We need a straight 32 A, 400 V plug for three-phase machines without a neutral: four poles, red, 6 h, the IEC 60309-2 type. Hire firms, builders and workshops buy them loose and fit their own rubber cable. Plan on 100,000 a year. I'd like it to leave the factory for about €4. It lives outdoors between -25 and +40 °C and gets splashed, so IP54 when wired and plugged in, and the plastic round the live parts has to be self-extinguishing.

The socket fixes the front: a shroud 57.3 mm outside, at least 49.7 mm inside and 45 mm long; three 6 mm pins and an 8 mm earth pin evenly on a 25 mm circle; a 6 mm wide key beside the earth. Earth must make first and break last. The sleeves push or pull each pin with up to 40 N. The socket's lid drops behind a lug opposite the key, 41 mm from the axis and about 98 mm behind the rim. Customers use four-core cable with 2.5 to 6 mm² conductors, anything from 12 to 20 mm over the jacket. It must hold a 100 N pull without loading the terminals. The cable should be clamped by hand, without twisting it, and stay clamped while the plug is dragged about. An electrician should get at every terminal with just a screwdriver, but nobody should open the plug with bare hands. People put about 5 N m into anything this size that turns. Keep it under 220 mm long with the cable clamp open, and under 400 g.

We're a normal wiring-accessories firm: presses, a toolroom, moulding machines, bar lathes and milling, with outside suppliers for castings, springs, rubber, sheet metal, plating and standard hardware.

**Design reasoning**

**What the socket leaves me**

The socket fixes the front 45 mm and the lug, so my choices are how the plug opens, how it holds the wires and how it holds the cable. The loads are 40 N on each pin either way, 100 N on the cable and 5 N m on whatever turns.

Polyamide is the natural shell. Die-cast aluminium with 2 mm walls would still weigh about 1.6 times as much as polyamide with 3 mm walls, and the metal could be touched, so it would need an earth bond. The four brass contacts already take about 112 g of the 400 g. I use flame-retardant PA6 for both housings and for the carrier that holds the live parts.

**Where it opens**

A shell split lengthwise shows all the wiring at once, but its seam runs the whole length on both sides and needs a shaped gasket. A round joint behind the shroud needs only a standard O-ring, 66 x 2.5. It sits in a 66.5 mm groove inside a 70.5 mm bore, so the 2.5 mm cord has 2 mm of room: a squeeze of 20%.

Four screws could close that joint, but they cost money, take time and get lost on site. I mould a thread instead, 70 x 3, which lets go in under three turns. The lug has to sit on the rear housing, 98 mm behind the rim, while the key is on the front, so the halves must always close at the same angle. The thread therefore has one start, and a tooth on the front housing's spigot meets a rib in the collar. On the spigot's end alone the tooth would bear 5 N m on 3.7 mm², at about 42 MPa, and at twice the height it would strike the rib a turn early. So it reaches 1.7 mm further inward and runs down the spigot's bore from the floor, which lets the core draw; the carrier's rim has a notch for it. The seam keeps a 0.3 mm gap, so the tooth ends the turn and not the flange.

Against bare hands, an acetal slide lies flush in a pocket behind the key. Its 6 mm tongue enters a 7.4 mm notch, cut right through the flange, by 3.1 mm; with 1.7 mm the notch's flank would see about 43 MPa at 5 N m. A sunk hook drops behind a ridge, and only a screwdriver bends it aside. The gap beside the hook and the slot in the slide take a 4 mm blade, which would also fit slotted M4 screws. Drawing the slide back 4 mm frees the flange.

**Four poles, reached from the side**

Each contact is one piece of free-cutting brass: a solid pin in front and a 10 mm barrel behind, with a 4.4 mm wire bore. A phase pin has 28.3 mm², so 32 A gives 1.1 A/mm². A spring clamp would stay tight without attention, but adds a spring and a current bar to every pole. Two bought M4 x 8 screws per barrel need only tapped holes, and the €4 decides for them. The screws press the strands into the round far side of the bore.

The barrels stand 7.7 mm apart, face to face (17.7 mm between centres less 10 mm), with walls of the carrier between them. The earth pin ends level with the rim and the phase pins 1 mm behind it, which gives the earth its lead.

When the plug is pulled out, each barrel's shoulder bears on a boss in the front housing. When it is pushed in, the barrel bears on the carrier, which snaps into the front housing by four catches. At 40 N per catch on 12 x 0.7 mm, the bearing stress is 4.8 MPa. The bosses are long enough to put the front screws 4.8 mm behind the end of the spigot, so with the front housing unscrewed, a driver reaches all eight from the side.

**Holding and sealing the cable**

A saddle with two screws is cheap, but needs a tool and presses the jacket from two sides only. I choose a nut that pushes a basket of four toothed fingers into a cone. Two keyed posts stop the basket from turning, so the cable isn't twisted. Two pawls on the basket click in a ratchet of 36 teeth in the nut and keep it from working loose.

Length decides how these pieces sit. The basket is 42 mm long and reaches 32 mm into the rear housing. The plug measures 199.5 mm with the nut on its first thread; with the basket wholly behind the neck it would be about 231 mm, over the limit.

The jaws close to 7.4 mm and open to 18 mm. Sealing is separate: an EPDM sleeve stretches over the jacket, and its rim is squeezed between a shoulder in the housing and the cone ring. The ring snaps into the neck, so the seal stays put when the nut is off. The pull passes from jacket to basket, nut and neck, and spares the terminals.

The basket is PA6 with 30% glass for stiff fingers. Cone ring and nut are plain PA6, and the nut gets a soft TPE skin for wet hands.

**Making 100,000**

At this volume moulds pay for every plastic piece, and threads, snaps, ridges and ratchet come with the shot.

- The rear housing needs side jaws round a long core, so its wiring room only narrows toward the neck. The thread ring unscrews.
- The front housing's outside is formed by two jaws, with small slides for the notch and the catch windows. The shroud's bore gets only 0.6° of draft.
- The carrier's channels open toward one end, and the cone ring needs no slides.
- The basket is moulded with its fingers at their smallest bore, with four slides for the teeth.
- The nut's thread ring unscrews, and the skin is moulded over the finished nut.
- The cable seal is compression moulded.
- The contacts are turned and drilled from bar, then cross-drilled and tapped.

Screws and O-ring are bought.

**Putting it together**

Run the screws into the contacts, load these into the carrier, and press the carrier into the front housing until it latches. The thicker earth boss lets it in one way only. Grease the O-ring and roll it into its groove. Push the slide into the rear housing. Put in the cable seal, snap the cone ring behind it, enter the basket by its keys and start the nut. Screw the housings together to the stop and push the slide forward until it clicks.

**Check against the brief**

- Socket face: met as drawn; shroud 57.3 x 45 mm, at least 49.7 mm inside, pins 6 and 8 mm on 25 mm, key 6 mm wide beside the earth. To be gauged on mouldings.
- Earth first and last: met, by 1 mm, and still by 0.7 mm if the earth pin is pushed back by the carrier's 0.3 mm of play.
- Lug: 41 mm from the axis, catching face 98 mm behind the rim. To be tried on sockets.
- Length: met, 199.5 mm at most against 220 mm.
- Mass: I estimate 335 to 350 g against 400 g; to be weighed.
- Jacket 12 to 20 mm: missed at the top. The jaws open to 18 mm and the cone ring's throat is 19.4 mm, so the fattest 6 mm² cables don't fit. A wider throat means a wider neck and nut, and the nut is already 57 mm across. It must grow all the same before release, until jaws, throat and nut mouth pass a 20 mm jacket.
- Conductors: 6 mm² fits the bore, being at most 3.9 mm across against 4.4 mm. I estimate that the closed screws leave 2.4 mm² open, with the slits beside them, so the grip on 2.5 mm² must be tested; if a core slips, the screws' tips must be reshaped to reach deeper.
- Pull of 100 N: 25 N per finger; the bite in rubber is to be tested.
- Pins at 40 N: the catches see 4.8 MPa by the sum above; to be tested, also cold.
- Clamped by hand, without twist: met by the nut and the keyed posts, but the nut must be slack whenever the housings are screwed together or apart, or the cores twist. Staying clamped when dragged is to be tested.
- Screwdriver only, not bare hands: the hook and ridge see to it as long as the notch holds 5 N m, which is to be tested. The need for just one screwdriver is missed, though: the slide takes a 4 mm blade, through a gap 4.35 mm long and 1.2 mm wide beside the hook and a slot 4.4 mm long, but the terminals take a cross driver. Before release, slotted M4 x 8 screws must replace the cross-headed ones; which to buy, and how they sit in contact and carrier, has to be worked out. One blade is then to be tried on both, and a fingernail on the hook.
- 5 N m: held by the sum where the housings join, and to be tested. The stop tooth sees about 21 MPa (160 N on 7.5 mm²) and the flank of the notch about 22 MPa (130 N on 6 mm²), which is about half of what damp polyamide bears: it yields at roughly 40 to 50 MPa. The test matters, as bare hands can open the plug onto live terminals if the notch gives way. For the gland nut 5 N m isn't shown yet: the load on its thread, the cone ring and the basket's keys has to be worked out before release.
- IP54, -25 to +40 °C, flame, insulation and warming at 32 A: to be tested. The pins float in their bores, so IP54 can hold only when wired and plugged in.
- €4: not costed; material, machine time, bought parts and assembly must be added up before the moulds are ordered. One-piece contacts, the moulded thread, the snaps and the standard screws and O-ring serve it.

Other trade-offs: the rear housing is 5 to 6 mm thick at the studded swell and the flare, so that the core can draw, and sink marks may show there. The basket has no spring and lies loose while the nut is backed off. Cables over 14 mm need the seal's narrow end cut off. Two changes due before release are not in the model yet: it still has the cross-headed screws, and the jaws, throat and nut mouth too small for a 20 mm jacket.

design.py (build123d, millimetres) builds the pieces and their assembly, and ends with product, the parts list, where each made piece names the folder of its shop programs. Its other words: bodies: what moves as one, the first standing still; joins: how the copies of a body hold; joints: a tree, each at 0 in the pose drawn; after: joints that move first; holds_by: the pair that keeps a setting, or hand, or load; lifted: off the floor for this move; stops: copies that meet at the end of a range; followers: pushed along until they touch; order: each copy with the way it comes from, and how far; show: about six seconds of the product at work; stands: false if it is held, hung or bolted down; comes_out: pulls right out; limbs: a latch, tab or flap that bends as part of its piece; yearly: how many are made in a year; spec: the ratings, loads, sizes and flows of such a product; tools: tool points with their payload.

FILE: design.py
"""CEE plug, 32 A, 400 V, 3P+E, 6 h, IP54, as sold without a cable. Drawn nut down, with key and earth pin toward +x."""
from math import cos, radians, sin, sqrt, tan

from build123d import *


# Heights above the end of the tightened nut
NUT_TOP, FLARE_END, FLARE_TOP, COLLAR_END, SEAM = 31, 32.5, 41, 118, 133
EDGE, BLEND = 0.3, 0.6
WALL, DRAFT, PLAY, LEAD = 3, 0.6, 0.15, 0.6  # LEAD is the chamfer that starts a thread
SLACK = 0.3  # room for the scatter of two mouldings
SLOPE = tan(radians(DRAFT))

# Mating face to IEC 60309-2, 32 A, four poles
SHROUD_R, SHROUD_BORE_R, SHROUD_L = 57.3 / 2, 49.7 / 2, 45
PIN_CIRCLE_R, PHASE_D, EARTH_D, TIP_R = 12.5, 6, 8, 2.2
POLES = {0: EARTH_D, 90: PHASE_D, 180: PHASE_D, 270: PHASE_D}
KEY_W, KEY_L, KEY_X, KEY_END_L = 6, 14.5, 33, 2.5

# Front housing and carrier, heights from the seam
COLLAR_R, COLLAR_CONE, FLANGE_T = 39, 11, 3.5
RIM, COLLAR_TOP = FLANGE_T + SHROUD_L, SEAM - SLACK
FLOOR_TOP, FLOOR_BACK, BOSS_END, BOSS_WALL = 2.5, 0, -13.5, 2  # the bosses set the screws where an insulated driver passes the spigot
SPIGOT_R, SPIGOT_BORE_R, SPIGOT_END = 35, 31.2, -14.2
THREAD_TOP, HOUSING_PITCH = -5.6, 3  # one start, so the housings close at one angle only
THREAD_START, THREAD_END = SEAM + THREAD_TOP - SLACK, SEAM + SPIGOT_END - 0.5
STOP_ANGLE, STOP_R, STOP_BORE_R, STOP_H, STOP_ARC = 225, 33, 29.5, 2.8, 15  # a tooth on the spigot meets a rib in the collar when the pads line up
TRACK_R, TRACK_END = STOP_R + SLACK, THREAD_END - STOP_H  # within the thread's crests, which the core that forms the rib must draw through
ORING_BORE, ORING_CORD, ORING_Z = 66, 2.5, -2.9  # fitted with silicone grease
GROOVE_R, GROOVE_W, ORING_SEAT_R = 33.25, 3.3, 35.25  # the O-ring is squeezed by a fifth
SEAT_MOUTH_R, SEAT_LEAD = 36, 1.8  # the lead-in opens wider than the fitted ring
CATCH_Z, CATCH_W, CATCH_T, CATCH_H, CATCH_BITE = -10.5, 12, 1.2, 3, 0.7
DISC_T, TOWER_WALL, GUIDE_REACH, SLOT_REACH = 2.5, 1.6, 10.5, 13.8

# Terminals for 2.5 to 6 mm2, heights from the barrel's end
BARREL_R, BARREL_L, WIRE_DEPTH = 5, 20, 17.5
WIRE_D, WIRE_MOUTH_D = 4.4, 5.6  # no strand passes between screw and bore
DRILL_TIP = WIRE_DEPTH + WIRE_D / 2 / tan(radians(70))
FLAT_L, FLAT_DEPTH = 2, 1
SCREW_D, SCREW_PITCH, SCREW_L, SCREW_TIP, SCREW_ZS = 4, 0.7, 8, 0.5, (6, 14.5)
TAP_DRILL, TAP_DRILL_END = SCREW_D - SCREW_PITCH, -1.4  # the bore's far side stays round, and the screws press the strands into it
TAP_END = TAP_DRILL_END + 1.5 * SCREW_PITCH
SCREW_TRAVEL = (WIRE_D + sqrt(WIRE_D ** 2 - SCREW_D ** 2)) / 2 + SCREW_TIP
BARREL_END = BOSS_END - BARREL_L
TOWER_END = BARREL_END - TOWER_WALL
EARTH_LEAD = 1  # earth ends level with the rim, makes first and breaks last
PIN_L = {PHASE_D: RIM - BARREL_END - EARTH_LEAD, EARTH_D: RIM - BARREL_END}

GRIP = [(36, -25.5, 29.5), (50, -28, 30.3), (62, -29.5, 30), (74, -31, 29), (88, -32, 28.3), (101, -32.3, 28.7), (114, -32.8, 32.5)]
# The room follows the grip, but for the swell of the studded field, which its core must draw past
ROOM = [(FLARE_END + WALL, -23.8, 25.2), (54, -25.8, 25.4), (74, -28, 25.6), (92, -28.6, 25.8), (98, -28.7, 25.9), (103, -28.8, 26.3),
        (111, -29.1, 28.6), (TRACK_END, -32.7, 32.5)]
GLAND_X, FLARE_RS = 1.5, (30.8, 27)  # the gland's axis lies toward the key
SHROUD_LABEL, COLLAR_LABEL = (25, 4, 26), (127, 2.5, 8)  # z, depth along x, height
# The zigzag band's four curves as (x, z); straight steps join them
BAND = [[(-34, 109.5), (-28, 107), (-21.5, 102.5), (-17, 97.5), (-12.5, 89), (-6.5, 78), (0, 65)],
        [(0.5, 77), (5, 69), (11, 60), (21, 48.5), (33, 40)],
        [(33, 46), (25.5, 51.5), (15.5, 63), (9.5, 72), (3.5, 83), (-3.5, 95.5)],
        [(-3.5, 83.5), (-7.5, 91), (-11, 99.5), (-12, 107), (-8, 115)]]
BAND_DEPTH = 0.8
STUD_BALL_R, STUD_H, STUD_MARGIN = 1, 0.35, 1.2
STUD_ROWS, STUD_STEP, STUD_COLUMNS = range(52, 110, 2), 6.4, 36
LUG = [(-31, 107.5), (-41, 87), (-41, 83.5), (-34, 82.5), (-29.5, 70.5)]
LUG_HOLLOW = [(-33, 98), (-39, 87), (-39, 85), (-32.7, 84.2)]
LUG_W, LUG_WEB = 8, 1.6

# Lock: the slide runs from its pocket along a dovetail in the pad and into a notch in the flange
PAD_X, PAD_W, POCKET_X, POCKET_END = 40, 12, 39.5, 103
POCKET_W, POCKET_WALL, POCKET_DEPTH, POCKET_FLOOR, POCKET_TOP = 20, 2, 14, 35.8, 116.5
CHANNEL_X, DOVETAIL, TONGUE_W, NOTCH_W, LOCK_BITE, LOCK_STROKE = 37.2, 0.6, 6, 7.4, 3.1, 4
SLIDE_W, BLADE_SLOT = 12, (4.4, 1.2, 1.5)
ARM_T, ARM_ROOT, ARM_GAP, ARM_SUNK = 1.4, 1.8, 1.5, 1.4  # the hook lies sunk in a slit, out of a finger's reach
BARB, BARB_L, RIDGE_L, BLADE_GAP, HOOK_SWING = 0.8, 4.2, 1.6, 1.2, 6.5  # the barb catches BARB_L below the pocket's top, so a 4 mm blade fits above the ridge
SLIDE_X, SLIDE_L = POCKET_FLOOR + PLAY, POCKET_TOP - POCKET_END
SLIDE_T = POCKET_X - SLIDE_X

NECK_END, NECK_R, NECK_BORE_R, GLAND_PITCH = 13, 22.5, 18, 3
NUT_TRAVEL = NUT_TOP - NECK_END
NUT_CORE, MOUTH_R, RIB_H = [(22, 0), (24.5, NECK_END), (25.5, NUT_TOP)], 10, 1.2
RATCHET_R, RATCHET_DEPTH, RATCHET_TEETH = 20.7, 0.8, 36
RING_TOP, RING_R, RING_L, RING_WALL, RING_RIBS, RING_HOLLOW = 45, NECK_BORE_R - PLAY, 13, 2.6, 12, 5
LEG_T, LEG_L = 2, 14
CONE_SLOPE, THROAT_R = 0.6, 9.7
SEAL_R, SEAL_RIM_R, SEAL_H, BEAD_H, SEAL_SQUEEZE, SEAT_T = 17, 14.5, 4, 1.5, 0.7, 2  # the bead is drawn unsqueezed
RING_SEAT, SEAL_SEAT, LEG_END = RING_TOP + SLACK, RING_TOP + SEAL_H - SEAL_SQUEEZE, RING_TOP - RING_L - LEG_L
NECK_MOUTH_R = NECK_BORE_R + (RING_SEAT - NECK_END) * SLOPE
LIP, LIP_T = [(11, 0), (6.6, 6), (6.5, 9), (4.8, 11.5), (4.7, 14)], 1.3

# Basket, heights from its base
FINGERS, BASE_T, FINGER_WS, FINGER_T = (45, 135, 225, 315), 4, (12, 5), 1.5
HEEL_R, HEEL_Z, BASKET_L = 10.5, 39.5, 42  # the cone bears on the heel, right behind the teeth
JAW_WS, JAW_ROOT, JAW_R = (3.5, 4.4), 14, 3.7  # the jaw runs down its finger as a rib against buckling
TEETH, TOOTH_PITCH, TOOTH_H, TOOTH_RISE = 4, 2, 0.9, 0.15
FINGER_SWING = 9  # the jaws open from 7.4 to over 18
POST_W, POST_T, POST_KEY_W, POST_KEY_R, KEY_POINT = 11, 2, 3, 19.5, 1
POST_L = 28.5  # the keys are in their ways before the nut's thread starts
PAWL_Y, PAWL_T, PAWL_ROOT, PAWL_SLIT, PAWL_ANGLE = 15.8, 2.2, 7.5, 1.2, 110

# The nut's soft grip: an arc of (r, z), V reliefs, and nubs between them
SKIN = [(24.3, 2.5), (27, 17), (28.5, NUT_TOP)]
VEES, VEE_W, VEE_TIP, VEE_DEPTHS = 6, 15.5, 28.5, (0.2, 1, 1.6)  # the reliefs deepen toward their tips
NUB_BALL_R, NUB_H, NUB_FIRST, NUB_ROW, NUB_STEP, NUB_ROWS = 0.8, 0.25, 3, 1.7, 6, 14


def polar(r, angle, z=0, x=0):
    return (x + r * cos(radians(angle)), r * sin(radians(angle)), z)


def turned(points, x=0):
    """A profile of (r, z), or (r, z, corner radius), revolved about an upright axis at x."""
    with BuildPart() as body:
        with BuildSketch(Plane.XZ) as profile:
            Polygon(*[point[:2] for point in points], align=None)
            for r, z, radius in (point for point in points if len(point) == 3):
                fillet(profile.vertices().sort_by_distance((r, z))[0], radius)
        revolve()
    return Pos(x, 0) * body.part


def lofted(rows, grow=0, ruled=False):
    """A body through round sections whose centres wander along x."""
    with BuildPart() as body:
        for z, x0, x1 in rows:
            with BuildSketch(Plane(((x0 + x1) / 2, 0, z), x_dir=(-1, 0, 0), z_dir=(0, 0, 1))):
                Circle((x1 - x0) / 2 + grow)
        loft(ruled=ruled)
    return body.part


def bar(x0, x1, width, z0, z1):
    """A block that lies evenly about the plane of key and lug."""
    return Solid.make_box(x1 - x0, width, z1 - z0, Plane((x0, -width / 2, z0)))


def cross(width):
    """Two upright slabs that cross on the axis."""
    slab = bar(-COLLAR_R, COLLAR_R, width, -COLLAR_R, COLLAR_R)
    return slab + slab.rotate(Axis.Z, 90)


def dome(r):
    """Half a ball that faces +x."""
    return Solid.make_sphere(r, angle3=180).rotate(Axis.Z, -90)


def label_field(r, z, depth, height):
    """A shallow field for a label, reaching depth along x from the lug side of a cylinder."""
    with BuildPart() as field:
        with BuildSketch(Plane.XZ), Locations((-r, z)):
            RectangleRounded(2 * depth, height, 1.5)
        extrude(amount=r, both=True)
        with Locations((0, 0, z)):
            Cylinder(r - EDGE, height + 2, mode=Mode.SUBTRACT)
    return field.part


def window(reach):
    """The way of one catch through the spigot"""
    return bar(SPIGOT_BORE_R - 2, reach, CATCH_W + 1, CATCH_Z - SLACK, CATCH_Z + CATCH_H + SLACK)


def make_front_housing():
    groove_top, groove_end = ORING_Z + GROOVE_W / 2, ORING_Z - GROOVE_W / 2
    brim, mouth, tip = FLANGE_T - 0.2, SPIGOT_BORE_R - SPIGOT_END * SLOPE, SPIGOT_END - STOP_H
    with BuildPart() as front:
        add(turned([(0, FLOOR_TOP), (SHROUD_BORE_R, FLOOR_TOP, BLEND), (SHROUD_BORE_R + SHROUD_L * SLOPE, RIM, BLEND),
                    (SHROUD_R, RIM, BLEND), (SHROUD_R, FLANGE_T, BLEND),
                    (COLLAR_R - EDGE, brim), (COLLAR_R, brim - EDGE), (COLLAR_R, EDGE), (COLLAR_R - EDGE, 0),
                    (SPIGOT_R, 0), (SPIGOT_R, groove_top), (GROOVE_R, groove_top), (GROOVE_R, groove_end), (SPIGOT_R, groove_end),
                    (SPIGOT_R, SPIGOT_END + LEAD), (SPIGOT_R - LEAD, SPIGOT_END), (mouth, SPIGOT_END),
                    (SPIGOT_BORE_R, FLOOR_BACK, BLEND), (0, FLOOR_BACK)]))
        # Key, waisted between its two ends
        with BuildSketch(Plane.XY.offset(RIM - KEY_L)) as key:
            with Locations((KEY_X, 0)):
                Rectangle(KEY_X - SHROUD_R + 1.5, KEY_W, align=(Align.MAX, Align.CENTER))
            fillet(key.vertices().group_by(Axis.X)[-1], 1.5)
        extrude(amount=KEY_L)
        with Locations((0, KEY_W / 2), (0, -KEY_W / 2)):
            add(bar(SHROUD_R + EDGE, KEY_X + 1, 2, RIM - KEY_L + KEY_END_L, RIM - KEY_END_L), mode=Mode.SUBTRACT)
        add(label_field(SHROUD_R, *SHROUD_LABEL), mode=Mode.SUBTRACT)
        # Pad with the notch for the slide
        add(bar(CHANNEL_X, PAD_X, PAD_W, 0, brim))
        add(bar(CHANNEL_X, PAD_X, NOTCH_W, 0, FLANGE_T), mode=Mode.SUBTRACT)
        # Tooth that ends the turn; it runs down the bore from the floor, so that the core can draw
        with BuildSketch(Plane.XZ.rotated((0, 0, STOP_ANGLE))):
            Polygon((STOP_BORE_R, FLOOR_TOP), (STOP_BORE_R + (FLOOR_TOP - tip) * SLOPE, tip), (STOP_R - 0.05, tip), (STOP_R, SPIGOT_END),
                    (STOP_R, FLOOR_TOP), align=None)
        revolve(revolution_arc=STOP_ARC)
        # Bosses guide the pins; the thicker earth boss keys the carrier
        for angle, d in POLES.items():
            r, fit = d / 2 + BOSS_WALL, d / 2 + 0.1
            bore = turned([(0, BOSS_END), (fit - BOSS_END * SLOPE, BOSS_END), (fit, 0), (fit, FLANGE_T), (0, FLANGE_T)])
            boss = turned([(0, BOSS_END), (r, BOSS_END), (r + (FLOOR_TOP - BOSS_END) * SLOPE, FLOOR_TOP), (r - 0.5, FLANGE_T), (0, FLANGE_T)])
            with Locations(polar(PIN_CIRCLE_R, angle)):
                add(boss)
                add(bore, mode=Mode.SUBTRACT)
        # Windows for the carrier's catches
        with PolarLocations(0, len(POLES)):
            add(window(COLLAR_R), mode=Mode.SUBTRACT)
    return front.part


def band():
    """The zigzag band that is sunk into both sides of the grip."""
    with BuildPart() as body:
        with BuildSketch(Plane.XZ):
            with BuildLine():
                for points in BAND:
                    Spline(*points)
                for before, after in zip(BAND, BAND[1:]):
                    Line(before[-1], after[0])
                Polyline(BAND[-1][-1], (BAND[0][0][0], BAND[-1][-1][1]), BAND[0][0])
            make_face()
        extrude(amount=COLLAR_R, both=True)
        add(lofted(GRIP, -BAND_DEPTH), mode=Mode.SUBTRACT)
    return body.part


def stud_places(tube):
    """Staggered rows on the key side of the band."""
    border, places = Wire.make_polygon([*BAND[2], *BAND[3], (PAD_X, COLLAR_END)]), []
    for row, z in enumerate(STUD_ROWS):
        x0, x1 = sorted(point.X for point, _ in tube.find_intersection_points(Axis((-PAD_X, 0.01, z), (1, 0, 0))))
        for column in range(row % 2 - STUD_COLUMNS, STUD_COLUMNS + 1, 2):
            angle = column * STUD_STEP / 2
            x, y, _ = polar((x1 - x0) / 2 + STUD_H - STUD_BALL_R, angle, x=(x0 + x1) / 2)
            by_pocket = z > POCKET_END - POCKET_WALL and abs(y) < POCKET_W / 2 + STUD_MARGIN
            if Face(border).is_inside((x, z)) and border.distance_to((x, z)) > STUD_MARGIN and not by_pocket:
                places.append(Location((x, y, z), angle))
    return places


def lug():
    """The catch for the socket's lid, hollow on both sides."""
    with BuildPart() as body:
        with BuildSketch(Plane.XZ) as outline:
            Polygon(*LUG, align=None)
            fillet(outline.vertices().sort_by(Axis.X)[:3], 1)
        extrude(amount=LUG_W / 2, both=True)
        fillet(body.edges().filter_by(Plane.XZ), BLEND)
        with BuildSketch(Plane.XZ.offset(LUG_WEB / 2), Plane.XZ.offset(-LUG_W / 2)):
            Polygon(*LUG_HOLLOW, align=None)
        extrude(amount=(LUG_W - LUG_WEB) / 2, dir=(0, -1, 0), mode=Mode.SUBTRACT)
    return body.part


def dovetail(x0, x1, gap=0):
    """The section of the slide's tongue between two heights over the axis, widened by a gap on each flank"""
    side = [(x, TONGUE_W / 2 + (POCKET_X - x) * DOVETAIL + gap) for x in (x1, x0)]
    return [*side, *[(x, -y) for x, y in reversed(side)]]


def leg_windows():
    """The way of the cone ring's two barbs through the neck"""
    half = (CATCH_W + 1) / 2
    return bar(GLAND_X - half, GLAND_X + half, 2 * COLLAR_R, LEG_END, LEG_END + CATCH_H + 2 * SLACK)


def make_rear_housing():
    tube, floor, seat_top = lofted(GRIP), ROOM[0][0], SEAL_SEAT + SEAT_T
    rib = STOP_BORE_R
    with BuildPart() as rear:
        # Pocket for the slide
        with BuildSketch(Plane.YZ.offset(POCKET_X - POCKET_DEPTH)), Locations((0, POCKET_END - 0.6)):
            RectangleRounded(POCKET_W, SLIDE_L + 5, 1.5, align=(Align.CENTER, Align.MIN))
        extrude(amount=POCKET_DEPTH, taper=2)
        fillet(rear.faces().sort_by(Axis.X)[-1].edges(), BLEND)
        with BuildSketch(Plane.YZ.offset(POCKET_FLOOR)), Locations((0, POCKET_END + POCKET_WALL)):
            Rectangle(SLIDE_W + 2 * PLAY, SLIDE_L, align=(Align.CENTER, Align.MIN))
        extrude(amount=-POCKET_DEPTH, taper=1, mode=Mode.SUBTRACT)
        # Waisted grip, lug, collar with its pad, flare and neck
        add(tube - band())
        add(lug())
        with BuildSketch(Plane.XZ) as collar:
            Polygon((0, COLLAR_END - COLLAR_CONE), (COLLAR_R - COLLAR_CONE, COLLAR_END - COLLAR_CONE), (COLLAR_R, COLLAR_END),
                    (COLLAR_R, COLLAR_TOP), (0, COLLAR_TOP), align=None)
            fillet(collar.vertices().group_by(Axis.X)[-1].sort_by(Axis.Y)[0], 2)
        revolve()
        add(bar(CHANNEL_X, PAD_X, PAD_W, POCKET_TOP, COLLAR_TOP))
        add(label_field(COLLAR_R, *COLLAR_LABEL), mode=Mode.SUBTRACT)
        with BuildSketch(Plane.XZ.shift_origin((GLAND_X, 0, 0))) as flare:
            Polygon((0, NECK_END), (NECK_R - LEAD, NECK_END), (NECK_R, NECK_END + LEAD), (NECK_R, FLARE_END - 0.2),
                    (FLARE_RS[0], FLARE_END), (FLARE_RS[1], FLARE_TOP), (0, FLARE_TOP + 1), align=None)
            fillet(flare.vertices().sort_by(Axis.X)[-1], 1.5)
        revolve(axis=Axis((GLAND_X, 0, 0), (0, 0, 1)))
        # Wiring room, thread and the O-ring's seat
        add(lofted(ROOM, ruled=True), mode=Mode.SUBTRACT)
        add(turned([(0, THREAD_END), (SPIGOT_R, THREAD_END), (SPIGOT_R, THREAD_START), (ORING_SEAT_R, THREAD_START),
                    (ORING_SEAT_R, COLLAR_TOP - SEAT_LEAD), (SEAT_MOUTH_R, COLLAR_TOP), (0, COLLAR_TOP)]), mode=Mode.SUBTRACT)
        # Track for the spigot's tooth, and the rib that it meets
        add(turned([(0, TRACK_END), (TRACK_R, TRACK_END), (TRACK_R + STOP_H * SLOPE, THREAD_END), (0, THREAD_END)]), mode=Mode.SUBTRACT)
        with BuildSketch(Plane.XZ.rotated((0, 0, STOP_ANGLE))):
            Polygon((rib, THREAD_END), (rib - EDGE, ROOM[-2][0]), (SPIGOT_R + 1, THREAD_END), align=None)
        extrude(amount=1.5 * WALL)
        # A step takes the nut's thrust from the cone ring; windows hold its legs, and keyways the basket
        add(turned([(0, floor), (NECK_BORE_R + WALL, floor), (NECK_BORE_R + SEAT_T, seat_top), (0, seat_top)], GLAND_X))
        add(turned([(0, NECK_END), (NECK_MOUTH_R, NECK_END), (NECK_BORE_R, RING_SEAT), (SEAL_R + PLAY, RING_SEAT),
                    (SEAL_R, SEAL_SEAT), (SEAL_RIM_R - 0.5, SEAL_SEAT), (SEAL_RIM_R, seat_top), (0, seat_top)], GLAND_X), mode=Mode.SUBTRACT)
        add(leg_windows(), mode=Mode.SUBTRACT)
        with BuildSketch(Plane((GLAND_X, 0, NECK_END))):
            Rectangle(2 * (POST_KEY_R + PLAY), POST_KEY_W + 2 * SLACK)
        extrude(amount=WALL + POST_L + SLACK - NECK_END, taper=DRAFT, mode=Mode.SUBTRACT)
        # Way of the slide. A ridge in one hook's track holds it locked until a screwdriver, put in beside the hook, bends that aside
        add(bar(POCKET_FLOOR, PAD_X, SLIDE_W + 2 * PLAY, POCKET_END - 1, POCKET_TOP), mode=Mode.SUBTRACT)
        with BuildSketch(Plane.YZ.offset(POCKET_FLOOR)):
            with Locations((0, POCKET_TOP)):
                Rectangle(SLIDE_W + 2 * (BARB + BLADE_GAP), BARB_L + LOCK_STROKE, align=(Align.CENTER, Align.MAX))
            with Locations((SLIDE_W / 2 + PLAY, POCKET_TOP - BARB_L - PLAY)):
                Rectangle(POCKET_WALL, RIDGE_L, align=(Align.MIN, Align.MAX), mode=Mode.SUBTRACT)
        extrude(amount=PAD_X - POCKET_FLOOR, mode=Mode.SUBTRACT)
        for z, draft in ((POCKET_TOP, 0), (SEAM, (SEAM - POCKET_TOP) * SLOPE)):
            with BuildSketch(Plane.XY.offset(z)):
                Polygon(*dovetail(CHANNEL_X - draft, PAD_X + 1, PLAY + draft), align=None)
        loft(mode=Mode.SUBTRACT)
        with Locations(*stud_places(tube)):
            add(dome(STUD_BALL_R))
    return rear.part


def make_slide():
    """A smooth, flush head with a tongue and two square hooks: one keeps it in its pocket, the other keeps it locked"""
    half, root, back = SLIDE_W / 2, ARM_ROOT - SLIDE_L, CHANNEL_X + PLAY
    with BuildPart() as slide:
        with BuildSketch(Plane.YZ):
            Polygon((half - ARM_T, root), (half, root), (half, -BARB_L), (half + BARB, -BARB_L), (half + BARB, EDGE - BARB_L),
                    (half - PLAY, RIDGE_L - BARB_L), (half - PLAY, -EDGE), (half - ARM_T, -EDGE), align=None)
            mirror(about=Plane.YZ)
        extrude(amount=SLIDE_T - ARM_SUNK)
        add(bar(0, SLIDE_T, SLIDE_W, -SLIDE_L, root))
        add(bar(0, SLIDE_T, SLIDE_W - 2 * (ARM_T + ARM_GAP), root, 0))
        # Tongue, dovetailed in the pad and square in the flange
        with BuildSketch(Plane((-SLIDE_X, 0, ARM_GAP))):
            Polygon(*dovetail(back, POCKET_X), align=None)
        extrude(amount=COLLAR_TOP - SLACK - POCKET_TOP - ARM_GAP)
        add(bar(back - SLIDE_X, SLIDE_T, TONGUE_W, 0, SEAM + LOCK_BITE - POCKET_TOP))
        chamfer(slide.edges().filter_by(Axis.X).group_by(Axis.Z)[-1], EDGE)
        # Slot in which the blade draws it back
        with BuildSketch(Plane.YZ.offset(SLIDE_T)), Locations((0, -SLIDE_L / 4)):
            Rectangle(*BLADE_SLOT[:2])
        extrude(amount=-BLADE_SLOT[2], mode=Mode.SUBTRACT)
    return slide.part


def make_pin(d):
    """A contact pin; behind it a terminal barrel with a flat and two tapped holes toward +x"""
    with BuildPart() as pin:
        add(turned([(0, DRILL_TIP), (WIRE_D / 2, WIRE_DEPTH), (WIRE_D / 2, (WIRE_MOUTH_D - WIRE_D) / 2), (WIRE_MOUTH_D / 2, 0),
                    (BARREL_R - EDGE, 0), (BARREL_R, EDGE), (BARREL_R, BARREL_L - EDGE), (BARREL_R - EDGE, BARREL_L),
                    (d / 2, BARREL_L), (d / 2, PIN_L[d], TIP_R), (0, PIN_L[d])]))
        add(bar(BARREL_R - FLAT_DEPTH, BARREL_R, 2 * BARREL_R, 0, FLAT_L), mode=Mode.SUBTRACT)
        for hole, x in ((TAP_DRILL, TAP_DRILL_END), (SCREW_D, TAP_END)):
            with BuildSketch(Plane.YZ.offset(x)), Locations(*[(0, z) for z in SCREW_ZS]):
                Circle(hole / 2)
            extrude(amount=BARREL_R - x, mode=Mode.SUBTRACT)
    return pin.part


def tower(angle, r, reach, z):
    """A drafted U round one pole, square on its outer side, from z up to the floor."""
    with BuildPart() as body:
        for height, grow in ((z, 0), (FLOOR_BACK, (FLOOR_BACK - z) * SLOPE)):
            with BuildSketch(Location(polar(PIN_CIRCLE_R, angle, height), angle)):
                with BuildLine():
                    sides = Polyline((0, -r - grow), (reach + grow, -r - grow), (reach + grow, r + grow), (0, r + grow))
                    ThreePointArc(sides @ 1, (-r - grow, 0), sides @ 0)
                make_face()
        loft(ruled=True)
    return body.part


def screw_slot(angle, d):
    """The channel in a tower for a barrel and its screws."""
    return tower(angle, d / 2 + BOSS_WALL + 0.25, SLOT_REACH, BARREL_END + FLAT_L - EDGE)


def make_carrier():
    """A disc with four terminal towers and a catch outside each"""
    r, back, seat = SPIGOT_BORE_R - PLAY, FLOOR_BACK - DISC_T, BARREL_R + PLAY
    barb = SPIGOT_BORE_R - CATCH_Z * SLOPE + CATCH_BITE
    with BuildPart() as carrier:
        add(turned([(r - WALL, back + 1), (r - WALL, back), (r - CATCH_T - 0.1, back, BLEND), (r - CATCH_T, CATCH_Z),
                    (barb, CATCH_Z), (barb, CATCH_Z + 0.6), (r + 0.1, CATCH_Z + CATCH_H), (r, back)]))
        add(cross(CATCH_W), mode=Mode.INTERSECT)
        add(turned([(0, back), (r, back), (r - EDGE, FLOOR_BACK, BLEND), (0, FLOOR_BACK)]))
        # Notch in the rim for the front housing's stop tooth
        with BuildSketch(Plane.XZ.rotated((0, 0, STOP_ANGLE - 1))):
            Polygon((STOP_BORE_R - SLACK, back - 1), (r + 1, back - 1), (r + 1, FLOOR_BACK + 1), (STOP_BORE_R - SLACK, FLOOR_BACK + 1), align=None)
        revolve(revolution_arc=STOP_ARC + 2, mode=Mode.SUBTRACT)
        for angle, d in POLES.items():
            add(tower(angle, d / 2 + BOSS_WALL + PLAY + TOWER_WALL, GUIDE_REACH, TOWER_END))
            add(screw_slot(angle, d), mode=Mode.SUBTRACT)
            # Seat with a flat for the barrel's end, and a funnel for the wire
            place = Location(polar(PIN_CIRCLE_R, angle, BARREL_END), angle)
            with BuildSketch(place):
                Circle(seat)
                split(bisect_by=Plane.YZ.offset(seat - FLAT_DEPTH), keep=Keep.BOTTOM)
            extrude(amount=FLAT_L, mode=Mode.SUBTRACT)
            with BuildSketch(place):
                Circle(WIRE_D / 2 + 0.5)
            extrude(amount=-TOWER_WALL, taper=-20, mode=Mode.SUBTRACT)
    return carrier.part


def make_cable_seal():
    """A beaded rim and a sleeve with two lands that the cable stretches; the narrow one is cut off at its shoulder for cables over 14"""
    (root_r, _), *lands = LIP
    bead = (SEAL_R + SEAL_RIM_R) / 2
    with BuildPart() as seal:
        add(turned([(SEAL_R, 0), (SEAL_R, SEAL_H - BEAD_H), (bead + EDGE, SEAL_H), (bead - EDGE, SEAL_H), (SEAL_RIM_R, SEAL_H - BEAD_H),
                    (SEAL_RIM_R, LIP_T), (root_r + LIP_T / 2, LIP_T), *[(r + LIP_T, z + EDGE) for r, z in lands], *reversed(LIP)]))
    return seal.part


def leg_slabs():
    """The drafted width of the cone ring's two legs"""
    with BuildPart() as slabs, Locations((0, 0, LEG_END - RING_TOP)), PolarLocations(0, 2, 90):
        add(wedge((CATCH_W, CATCH_W + 1), RING_TOP - LEG_END))
    return slabs.part


def make_cone_ring():
    """A ribbed cone that closes the basket's fingers; two legs snap into the neck and keep its face at z = 0 pressed on the seal"""
    heel_z, end = WALL + HEEL_Z - RING_TOP, LEG_END - RING_TOP
    mouth_r, throat_z = HEEL_R + (heel_z + RING_L) * CONE_SLOPE, heel_z + (HEEL_R - THROAT_R) / CONE_SLOPE
    brim, foot = RING_R - RING_L * SLOPE, RING_R - end * SLOPE
    barb = foot + PLAY + CATCH_BITE
    with BuildPart() as hollows:
        add(turned([(THROAT_R + 2, 0), (RING_R - RING_WALL, 0), (RING_R - RING_WALL - 0.1, -RING_HOLLOW), (RING_R - RING_WALL - 1.2, -RING_HOLLOW)]))
        with PolarLocations(0, RING_RIBS), Locations((0, 0, -RING_HOLLOW)):
            add(wedge((1.7, 1.5), RING_HOLLOW), mode=Mode.SUBTRACT)
    with BuildPart() as ring:
        add(turned([(RING_R, 0), (RING_R - LEG_T, 0), (foot - LEG_T, end), (barb, end), (barb, end + 0.6), (foot, end + CATCH_H)]))
        add(leg_slabs(), mode=Mode.INTERSECT)
        add(turned([(THROAT_R, 0), (RING_R, 0), (brim, -RING_L), (mouth_r, -RING_L), (THROAT_R, throat_z)]))
        add(hollows.part, mode=Mode.SUBTRACT)
    return ring.part


def basket_bore():
    """The tapering square between the fingers"""
    with BuildPart() as bore:
        for z, r in ((0, MOUTH_R), (BASKET_L, HEEL_R - FINGER_T)):
            with BuildSketch(Plane.XY.offset(z)):
                RectangleRounded(2 * r, 2 * r, 3.5, rotation=FINGERS[0])
        loft(ruled=True)
    return bore.part


def wedge(widths, height):
    """An upright slab toward +x whose width changes evenly with height."""
    foot, top = widths[0] / 2, widths[1] / 2
    with BuildPart() as slab:
        with BuildSketch(Plane.YZ):
            Polygon((-foot, 0), (foot, 0), (top, height), (-top, height), align=None)
        extrude(amount=NECK_R)
    return slab.part


def finger():
    """A springy leaf toward +x with a jaw whose saw teeth stand square against the cable's pull"""
    def inner(z):
        return MOUTH_R + (HEEL_R - FINGER_T - MOUTH_R) * z / BASKET_L

    crests = [(JAW_R + k * TOOTH_RISE, BASKET_L - k * TOOTH_PITCH) for k in reversed(range(TEETH))]
    teeth = [point for r, z in crests[:-1] for point in ((r, z), (r + TOOTH_H, z))]
    with BuildPart() as jaw:
        with BuildSketch(Plane.XZ):
            Polygon((inner(JAW_ROOT) + EDGE, JAW_ROOT), *teeth, crests[-1], (HEEL_R - BASKET_L + HEEL_Z, BASKET_L), (HEEL_R - EDGE, HEEL_Z), align=None)
        extrude(amount=JAW_WS[1], both=True)
        add(wedge(JAW_WS, BASKET_L), mode=Mode.INTERSECT)
    with BuildPart() as leaf:
        with BuildSketch(Plane.XZ):
            Polygon((MOUTH_R, 0), (MOUTH_R + FINGER_T, 0), (inner(HEEL_Z) + FINGER_T, HEEL_Z), (inner(HEEL_Z), HEEL_Z), align=None)
        extrude(amount=FINGER_WS[0], both=True)
        add(wedge(FINGER_WS, HEEL_Z), mode=Mode.INTERSECT)
        add(turned([(0, 0), (RING_R, 0), (HEEL_R, HEEL_Z), (0, HEEL_Z)]).rotate(Axis.Z, 180), mode=Mode.INTERSECT)
        add(jaw.part)
    return leaf.part


def pawl():
    """A bent arm whose nose lies in the nut's ratchet: drawn lightly as the nut is tightened, and propped against it when it turns back"""
    flank, outer = 180 / RATCHET_TEETH, PAWL_Y + PAWL_T
    nose = [polar(RATCHET_R - 0.1 - abs(k) * RATCHET_DEPTH, PAWL_ANGLE + k * flank)[:2] for k in (-1, 0, 1)]
    with BuildPart() as arm:
        with BuildSketch():
            Polygon((PAWL_ROOT + 5, PAWL_Y - 8), (PAWL_ROOT + 7, PAWL_Y - 7), (PAWL_ROOT, outer), (nose[0][0] + 1, outer), *nose,
                    (nose[-1][0], PAWL_Y), (PAWL_ROOT - 1, PAWL_Y), align=None)
        extrude(amount=BASE_T)
    return arm.part


def make_basket():
    """Four fingers that the cable spreads and the cone drives into its jacket, two keyed posts, and two pawls that lock the nut"""
    lean = POST_L * SLOPE
    with BuildPart() as post:
        with BuildSketch(), Locations((POST_KEY_R, 0)):
            Rectangle(POST_KEY_R - RING_R + 1, POST_KEY_W, align=(Align.MAX, Align.CENTER))
        extrude(amount=POST_L, taper=DRAFT)
        chamfer(post.edges().group_by(Axis.Z)[-1].filter_by(Axis.X), KEY_POINT)
        add(turned([(RING_R - POST_T, 0), (RING_R, 0), (RING_R - lean, POST_L), (RING_R - POST_T + lean, POST_L)]))
        add(wedge((POST_W, POST_W - 2 * lean), POST_L), mode=Mode.INTERSECT)
    with BuildPart() as basket:
        with BuildSketch():
            Circle(RING_R - POST_T / 4)
            Rectangle(2 * RING_R, 2 * (PAWL_Y - PAWL_SLIT), mode=Mode.INTERSECT)
        extrude(amount=BASE_T)
        add(basket_bore(), mode=Mode.SUBTRACT)
        with PolarLocations(0, len(FINGERS), FINGERS[0]):
            add(finger())
        with PolarLocations(0, 2):
            add(post.part)
            add(pawl())
    return basket.part


def nut_body():
    """The outside of the hard nut, with ribs that key the soft grip"""
    with BuildPart() as body:
        add(turned([(0, 0), *NUT_CORE, (0, NUT_TOP)]))
        for angle in range(0, 360, 360 // VEES):
            for (r, z), height, width in zip(NUT_CORE[1:], (EDGE, RIB_H), (1.5, 2.2)):
                with BuildSketch(Location(polar(r, angle, z), angle)):
                    Rectangle(2 * height, width)
            loft()
    return body.part


def make_nut():
    with BuildPart() as nut:
        add(nut_body())
        # Thread, a step that meets the neck, a floor that pushes the basket, and a rounded mouth against kinking
        add(turned([(0, 0), (MOUTH_R, 0), (MOUTH_R, NECK_END - 2), (RATCHET_R - 1, NECK_END - 2), (RATCHET_R + EDGE, NECK_END),
                    (NECK_R, NECK_END), (NECK_R, NUT_TOP - LEAD), (NECK_R + LEAD, NUT_TOP), (0, NUT_TOP)]), mode=Mode.SUBTRACT)
        fillet(nut.edges().group_by(Axis.Z)[0].sort_by(SortBy.LENGTH)[0], 2.5)
        # Ratchet for the basket's pawls
        for z, r in ((WALL, RATCHET_R), (NECK_END, RATCHET_R + NECK_END * SLOPE)):
            with BuildSketch(Plane.XY.offset(z)):
                Polygon(*[polar(r - k % 2 * RATCHET_DEPTH, k * 180 / RATCHET_TEETH)[:2] for k in range(2 * RATCHET_TEETH)], align=None)
        loft(ruled=True, mode=Mode.SUBTRACT)
    return nut.part


def make_nut_grip():
    """The soft skin that is moulded over the nut."""
    end = SKIN[0][1]

    def sleeve(depths):
        with BuildPart() as body:
            with BuildSketch(Plane.XZ) as profile:
                with BuildLine():
                    arc = ThreePointArc(*[(r - sunk, z) for (r, z), sunk in zip(SKIN, depths)])
                    Polyline(arc @ 1, (0, NUT_TOP), (0, end), arc @ 0)
                make_face()
                fillet(profile.vertices().sort_by(Axis.X)[-2:], 0.5)
            revolve()
        return body.part.rotate(Axis.Z, 180 / VEES)

    with BuildPart() as vees:
        for angle in range(180 // VEES, 360, 360 // VEES):
            with BuildSketch(Plane.YZ.rotated((0, 0, angle)).offset(NECK_R)):
                Polygon((-VEE_W / 2, end - 0.5), (VEE_W / 2, end - 0.5), (0.3, VEE_TIP), (-0.3, VEE_TIP), align=None)
            extrude(amount=FLARE_RS[0] - NECK_R)
        add(sleeve(VEE_DEPTHS), mode=Mode.SUBTRACT)
    outline, nubs = Edge.make_three_point_arc(*SKIN), []
    for row in range(NUB_ROWS):
        r, z, _ = outline.position_at(NUB_FIRST + row * NUB_ROW, PositionMode.LENGTH)
        for angle in range(row % 2 * NUB_STEP // 2, 360, NUB_STEP):
            from_vee = r * sin(radians(abs(angle % (360 / VEES) - 180 / VEES)))
            if from_vee > VEE_W / 2 * (VEE_TIP - z) / (VEE_TIP - end) + STUD_MARGIN:
                nubs.append(Location(polar(r + NUB_H - NUB_BALL_R, angle, z), angle))
    with BuildPart() as skin:
        add(sleeve((0, 0, 0)))
        add(vees.part, mode=Mode.SUBTRACT)
        add(nut_body(), mode=Mode.SUBTRACT)
        with Locations(*nubs):
            add(dome(NUB_BALL_R))
    return skin.part


def make_screw():
    """ISO 7045 M4 x 8"""
    with BuildPart() as screw:
        add(turned([(0, -SCREW_L), (1.55, -SCREW_L), (SCREW_D / 2, SCREW_TIP - SCREW_L), (SCREW_D / 2, 0), (4, 0), (4, 1.4), (2.45, 3.1), (0, 3.1)]))
        with BuildSketch(Plane.XY.offset(3.1)):
            Rectangle(4.4, 0.9)
            Rectangle(0.9, 4.4)
        extrude(amount=-2, mode=Mode.SUBTRACT)
    return screw.part


def make_o_ring():
    """The seal between the housings, drawn unsqueezed"""
    with BuildPart() as ring:
        Torus((ORING_BORE + ORING_CORD) / 2, ORING_CORD / 2)
    return ring.part


# The screws stand backed out, their tips level with the wire bore
SCREW_R = PIN_CIRCLE_R + WIRE_D / 2 + SCREW_L
SCREWS = [(angle, SEAM + BARREL_END + z) for angle in POLES for z in SCREW_ZS]

if __name__ == "__main__":
    phase_pin, screw = make_pin(PHASE_D), make_screw()
    earth, *phases = [Location(polar(PIN_CIRCLE_R, angle, SEAM + BARREL_END), angle) for angle in POLES]
    assembly = Compound(children=[
        Location((0, 0, 0)) * make_rear_housing(),  # Rear housing-1
        Location((0, 0, SEAM)) * make_front_housing(),  # Front housing-1
        Location((0, 0, SEAM)) * make_carrier(),  # Contact carrier-1
        earth * make_pin(EARTH_D),  # Earth pin-1
        *[place * phase_pin for place in phases],  # Phase pin
        *[Location(polar(SCREW_R, angle, z), angle) * Rot(0, 90, 0) * screw for angle, z in SCREWS],  # Terminal screw
        Location((0, 0, SEAM + ORING_Z)) * make_o_ring(),  # O-ring-1
        Location((SLIDE_X, 0, POCKET_TOP)) * make_slide(),  # Locking slide-1
        Location((GLAND_X, 0, RING_TOP)) * make_cable_seal(),  # Cable seal-1
        Location((GLAND_X, 0, RING_TOP)) * make_cone_ring(),  # Cone ring-1
        Location((GLAND_X, 0, WALL)) * make_basket(),  # Clamping basket-1
        Location((GLAND_X, 0, 0)) * make_nut(),  # Gland nut-1
        Location((GLAND_X, 0, 0)) * make_nut_grip(),  # Nut grip-1
    ])


def thread(male, r, pitch, z0, z1, x=0):
    return {"male": male, "d": 2 * r, "pitch": pitch, "from": [x, 0, z0], "to": [x, 0, z1]}


def finger_limb(n, angle):
    corners = [polar(r, angle, z) for r, z in ((1, BASE_T + 0.1), (RING_R - EDGE, BASKET_L + 1))]
    return {"name": f"finger {n}", "of": "Clamping basket-1", "box": [list(map(min, *corners)), list(map(max, *corners))],
            "at": polar(MOUTH_R + FINGER_T, angle, WALL + BASE_T, GLAND_X), "axis": polar(1, angle + 90),
            "range": [0, FINGER_SWING], "after": {"gland": NUT_TURN}}


def pawl_limb(n, side):
    corners = [(side * (PAWL_ROOT - 1), side * (PAWL_Y - EDGE), -1), (-side * RATCHET_R, side * RATCHET_R, BASE_T + 1)]
    return {"name": f"pawl {n}", "of": "Clamping basket-1", "box": [list(map(min, *corners)), list(map(max, *corners))],
            "at": [GLAND_X + side * PAWL_ROOT, side * (PAWL_Y + PAWL_T / 2), WALL + BASE_T / 2], "axis": UP, "range": [0, 3.5]}


RED, GREY = "#d21f26 plastic", "#44524f plastic"
NUT_TURN, HOUSING_TURN = 360 * NUT_TRAVEL / GLAND_PITCH, 360 * (SEAM - THREAD_END) / HOUSING_PITCH
SCREW_TURN = 360 * SCREW_TRAVEL / SCREW_PITCH
PINS = ["Earth pin-1", "Phase pin-1", "Phase pin-2", "Phase pin-3"]
UP, DOWN = [0, 0, 1], [0, 0, -1]

product = {
    "name": "CEE plug 32 A, 4 poles",
    "yearly": 100000,
    "pieces": {
        "Rear housing": {"folder": "rear_housing", "material": "PA6 V0", "finish": RED, "threads": [
            thread(False, SPIGOT_R, HOUSING_PITCH, THREAD_START, THREAD_END),
            thread(True, NECK_R, GLAND_PITCH, NECK_END, NUT_TOP + 1, GLAND_X)]},
        "Front housing": {"folder": "front_housing", "material": "PA6 V0", "finish": RED,
                          "threads": [thread(True, SPIGOT_R, HOUSING_PITCH, SPIGOT_END, THREAD_TOP)]},
        "Contact carrier": {"folder": "carrier", "material": "PA6 V0", "finish": "black plastic"},
        "Earth pin": {"folder": "earth_pin", "material": "brass C360", "finish": "brass"},
        "Phase pin": {"folder": "phase_pin", "material": "brass C360", "finish": "brass"},
        "Terminal screw": {"bought": "ISO7045 M4x8"},
        "O-ring": {"bought": "ORING 66x2.5"},
        "Locking slide": {"folder": "slide", "material": "acetal (POM)", "finish": RED},
        "Cable seal": {"folder": "cable_seal", "material": "rubber EPDM", "finish": "black rubber"},
        "Cone ring": {"folder": "cone_ring", "material": "PA6", "finish": GREY},
        "Clamping basket": {"folder": "basket", "material": "PA6-GF30", "finish": GREY},
        "Gland nut": {"folder": "nut", "material": "PA6", "finish": GREY, "threads": [thread(False, NECK_R, GLAND_PITCH, NUT_TOP, NECK_END)]},
        "Nut grip": {"folder": "nut_grip", "material": "TPE", "finish": GREY},
    },
    "bodies": {
        "rear": ["Rear housing-1", "Cable seal-1", "Cone ring-1"],
        "front": ["Front housing-1", "Contact carrier-1", "O-ring-1", *PINS],
        "slide": ["Locking slide-1"],
        "basket": ["Clamping basket-1"],
        "nut": ["Gland nut-1", "Nut grip-1"],
        **{f"screw {n}": [f"Terminal screw-{n}"] for n, _ in enumerate(SCREWS, 1)},
    },
    # The slide's snap only keeps it in its pocket, where it goes on sliding
    "joins": [["Locking slide-1", "Rear housing-1", "snap"], ["Contact carrier-1", "Front housing-1", "snap"],
              ["Cone ring-1", "Rear housing-1", "snap"], ["Nut grip-1", "Gland nut-1", "overmould"]],
    "joints": [
        {"name": "lock", "type": "slide", "on": "rear", "moves": "slide", "at": [CHANNEL_X + 1, 0, POCKET_TOP], "axis": DOWN,
         "range": [0, LOCK_STROKE], "after": {"hook": HOOK_SWING}, "holds_by": ["Locking slide-1", "Rear housing-1"]},
        {"name": "housing", "type": "screw", "on": "rear", "moves": "front", "at": [0, 0, SEAM], "axis": UP, "pitch": HOUSING_PITCH,
         "range": [0, HOUSING_TURN], "after": {"lock": LOCK_STROKE}, "comes_out": True},
        {"name": "gland", "type": "screw", "on": "rear", "moves": "nut", "at": [GLAND_X, 0, NECK_END], "axis": DOWN, "pitch": GLAND_PITCH,
         "range": [0, NUT_TURN], "comes_out": True, "lifted": True, "holds_by": ["Clamping basket-1", "Gland nut-1"]},
        {"name": "clamp", "type": "slide", "on": "rear", "moves": "basket", "at": [GLAND_X, 0, NECK_END], "axis": DOWN,
         "range": [0, WALL + BASKET_L - NECK_END + 1], "comes_out": True, "lifted": True},
        # The screws are reached with the front housing right off; a conductor stops them sooner, and they can be taken out
        *[{"name": f"terminal {n}", "type": "screw", "on": "front", "moves": f"screw {n}", "at": polar(SCREW_R, angle, z), "axis": polar(-1, angle),
           "pitch": SCREW_PITCH, "range": [0, SCREW_TURN]} for n, (angle, z) in enumerate(SCREWS, 1)],
    ],
    "limbs": [*[finger_limb(n, angle) for n, angle in enumerate(FINGERS, 1)], pawl_limb(1, 1), pawl_limb(2, -1),
              {"name": "hook", "of": "Locking slide-1", "box": [[-1, SLIDE_W / 2 - ARM_T - EDGE, ARM_ROOT - SLIDE_L + 0.1], [SLIDE_T, SLIDE_W, 0]],
               "at": [SLIDE_X + 1, (SLIDE_W - ARM_T) / 2, POCKET_END + ARM_ROOT], "axis": [1, 0, 0], "range": [0, HOOK_SWING]}],
    "followers": [
        # The basket has no spring: cone and squeezed cable push it back against the nut until the jaws let go
        {"joint": "clamp", "between": ["Clamping basket-1", "Gland nut-1"], "toward": 1},
        *[{"joint": name, "between": [name, "Gland nut-1"], "toward": -1} for name in ("pawl 1", "pawl 2")],
    ],
    "stops": [
        {"joint": "lock", "at": 0, "between": ["Locking slide-1", "Rear housing-1"]},
        {"joint": "lock", "at": LOCK_STROKE, "between": ["Locking slide-1", "Rear housing-1"]},
        {"joint": "housing", "at": 0, "between": ["Front housing-1", "Rear housing-1"]},
        # This is the empty gland's stop; a cable stops the nut sooner
        {"joint": "gland", "at": 0, "between": ["Gland nut-1", "Rear housing-1"]},
    ],
    # Screws, nut and front housing are screwed along these straight moves, and the grip is moulded onto the nut
    "order": [
        {"put": ["Rear housing-1"]},
        {"put": ["Locking slide-1"], "from": DOWN, "travel": 35},
        {"put": ["Cable seal-1"], "from": DOWN, "travel": 50},
        {"put": ["Cone ring-1"], "from": DOWN, "travel": 40},
        {"put": ["Clamping basket-1"], "from": DOWN, "travel": 40},
        {"group": "nut", "steps": [{"put": ["Gland nut-1"]}, {"put": ["Nut grip-1"], "from": DOWN, "travel": 35}]},
        {"put": ["@nut"], "from": DOWN, "travel": 30},
        *[{"group": pin, "steps": [{"put": [pin]}, {"put": [f"Terminal screw-{2 * k + 1}", f"Terminal screw-{2 * k + 2}"], "from": polar(1, angle), "travel": 10}]}
          for k, (pin, angle) in enumerate(zip(PINS, POLES))],
        {"group": "insert", "steps": [{"put": ["Contact carrier-1"]}, *[{"put": ["@" + pin], "from": UP, "travel": 35} for pin in PINS]]},
        {"group": "front", "steps": [{"put": ["Front housing-1"]}, {"put": ["@insert"], "from": DOWN, "travel": 65},
                                     {"put": ["O-ring-1"], "from": DOWN, "travel": 35}]},
        {"put": ["@front"], "from": UP, "travel": 40},
    ],
    "show": [
        {"move": {"gland": NUT_TURN}, "seconds": 1},
        {"move": {"hook": HOOK_SWING}, "seconds": 0.2},
        {"move": {"lock": LOCK_STROKE}, "seconds": 0.3},
        {"move": {"housing": HOUSING_TURN}, "seconds": 1.2},
        {"move": {f"finger {n}": FINGER_SWING for n, _ in enumerate(FINGERS, 1)}, "seconds": 0.3},
        {"move": {f"terminal {n}": SCREW_TURN for n, _ in enumerate(SCREWS, 1)}, "seconds": 0.6},
        {"move": {"housing": 0}, "seconds": 1.2},
        {"move": {"lock": 0}, "seconds": 0.3},
        {"move": {"hook": 0}, "seconds": 0.1},
        {"move": {"gland": 0, **{f"finger {n}": 0 for n, _ in enumerate(FINGERS, 1)}}, "seconds": 1.2},
    ],
    "stands": False,
    # IP54 holds when it is wired and plugged in, 10 kA behind the supply's 32 A fuse; the socket's lid is lifted to pull it
    "spec": {"mates": [["Front housing-1", "CEE 32 4 plug"]], "size": [81, 78, 181.5], "volts": 400, "amps": 32, "hz": 50, "ka": 10,
             "bil_kv": 6, "watts_lost": 2, "cooling": "AN", "ip": 54, "grams": 335,
             "loads": [{"on": "Clamping basket-1", "newtons": 100, "way": DOWN}, *[{"on": pin, "newtons": 40, "way": DOWN} for pin in PINS],
                       {"joint": "gland", "newton_metres": 5}, {"joint": "housing", "newton_metres": 5}, {"joint": "terminal 1", "newton_metres": 1.2}],
             "swap": {"pull": DOWN, "grip": "Rear housing-1", "live": False, "tools": False}},
}
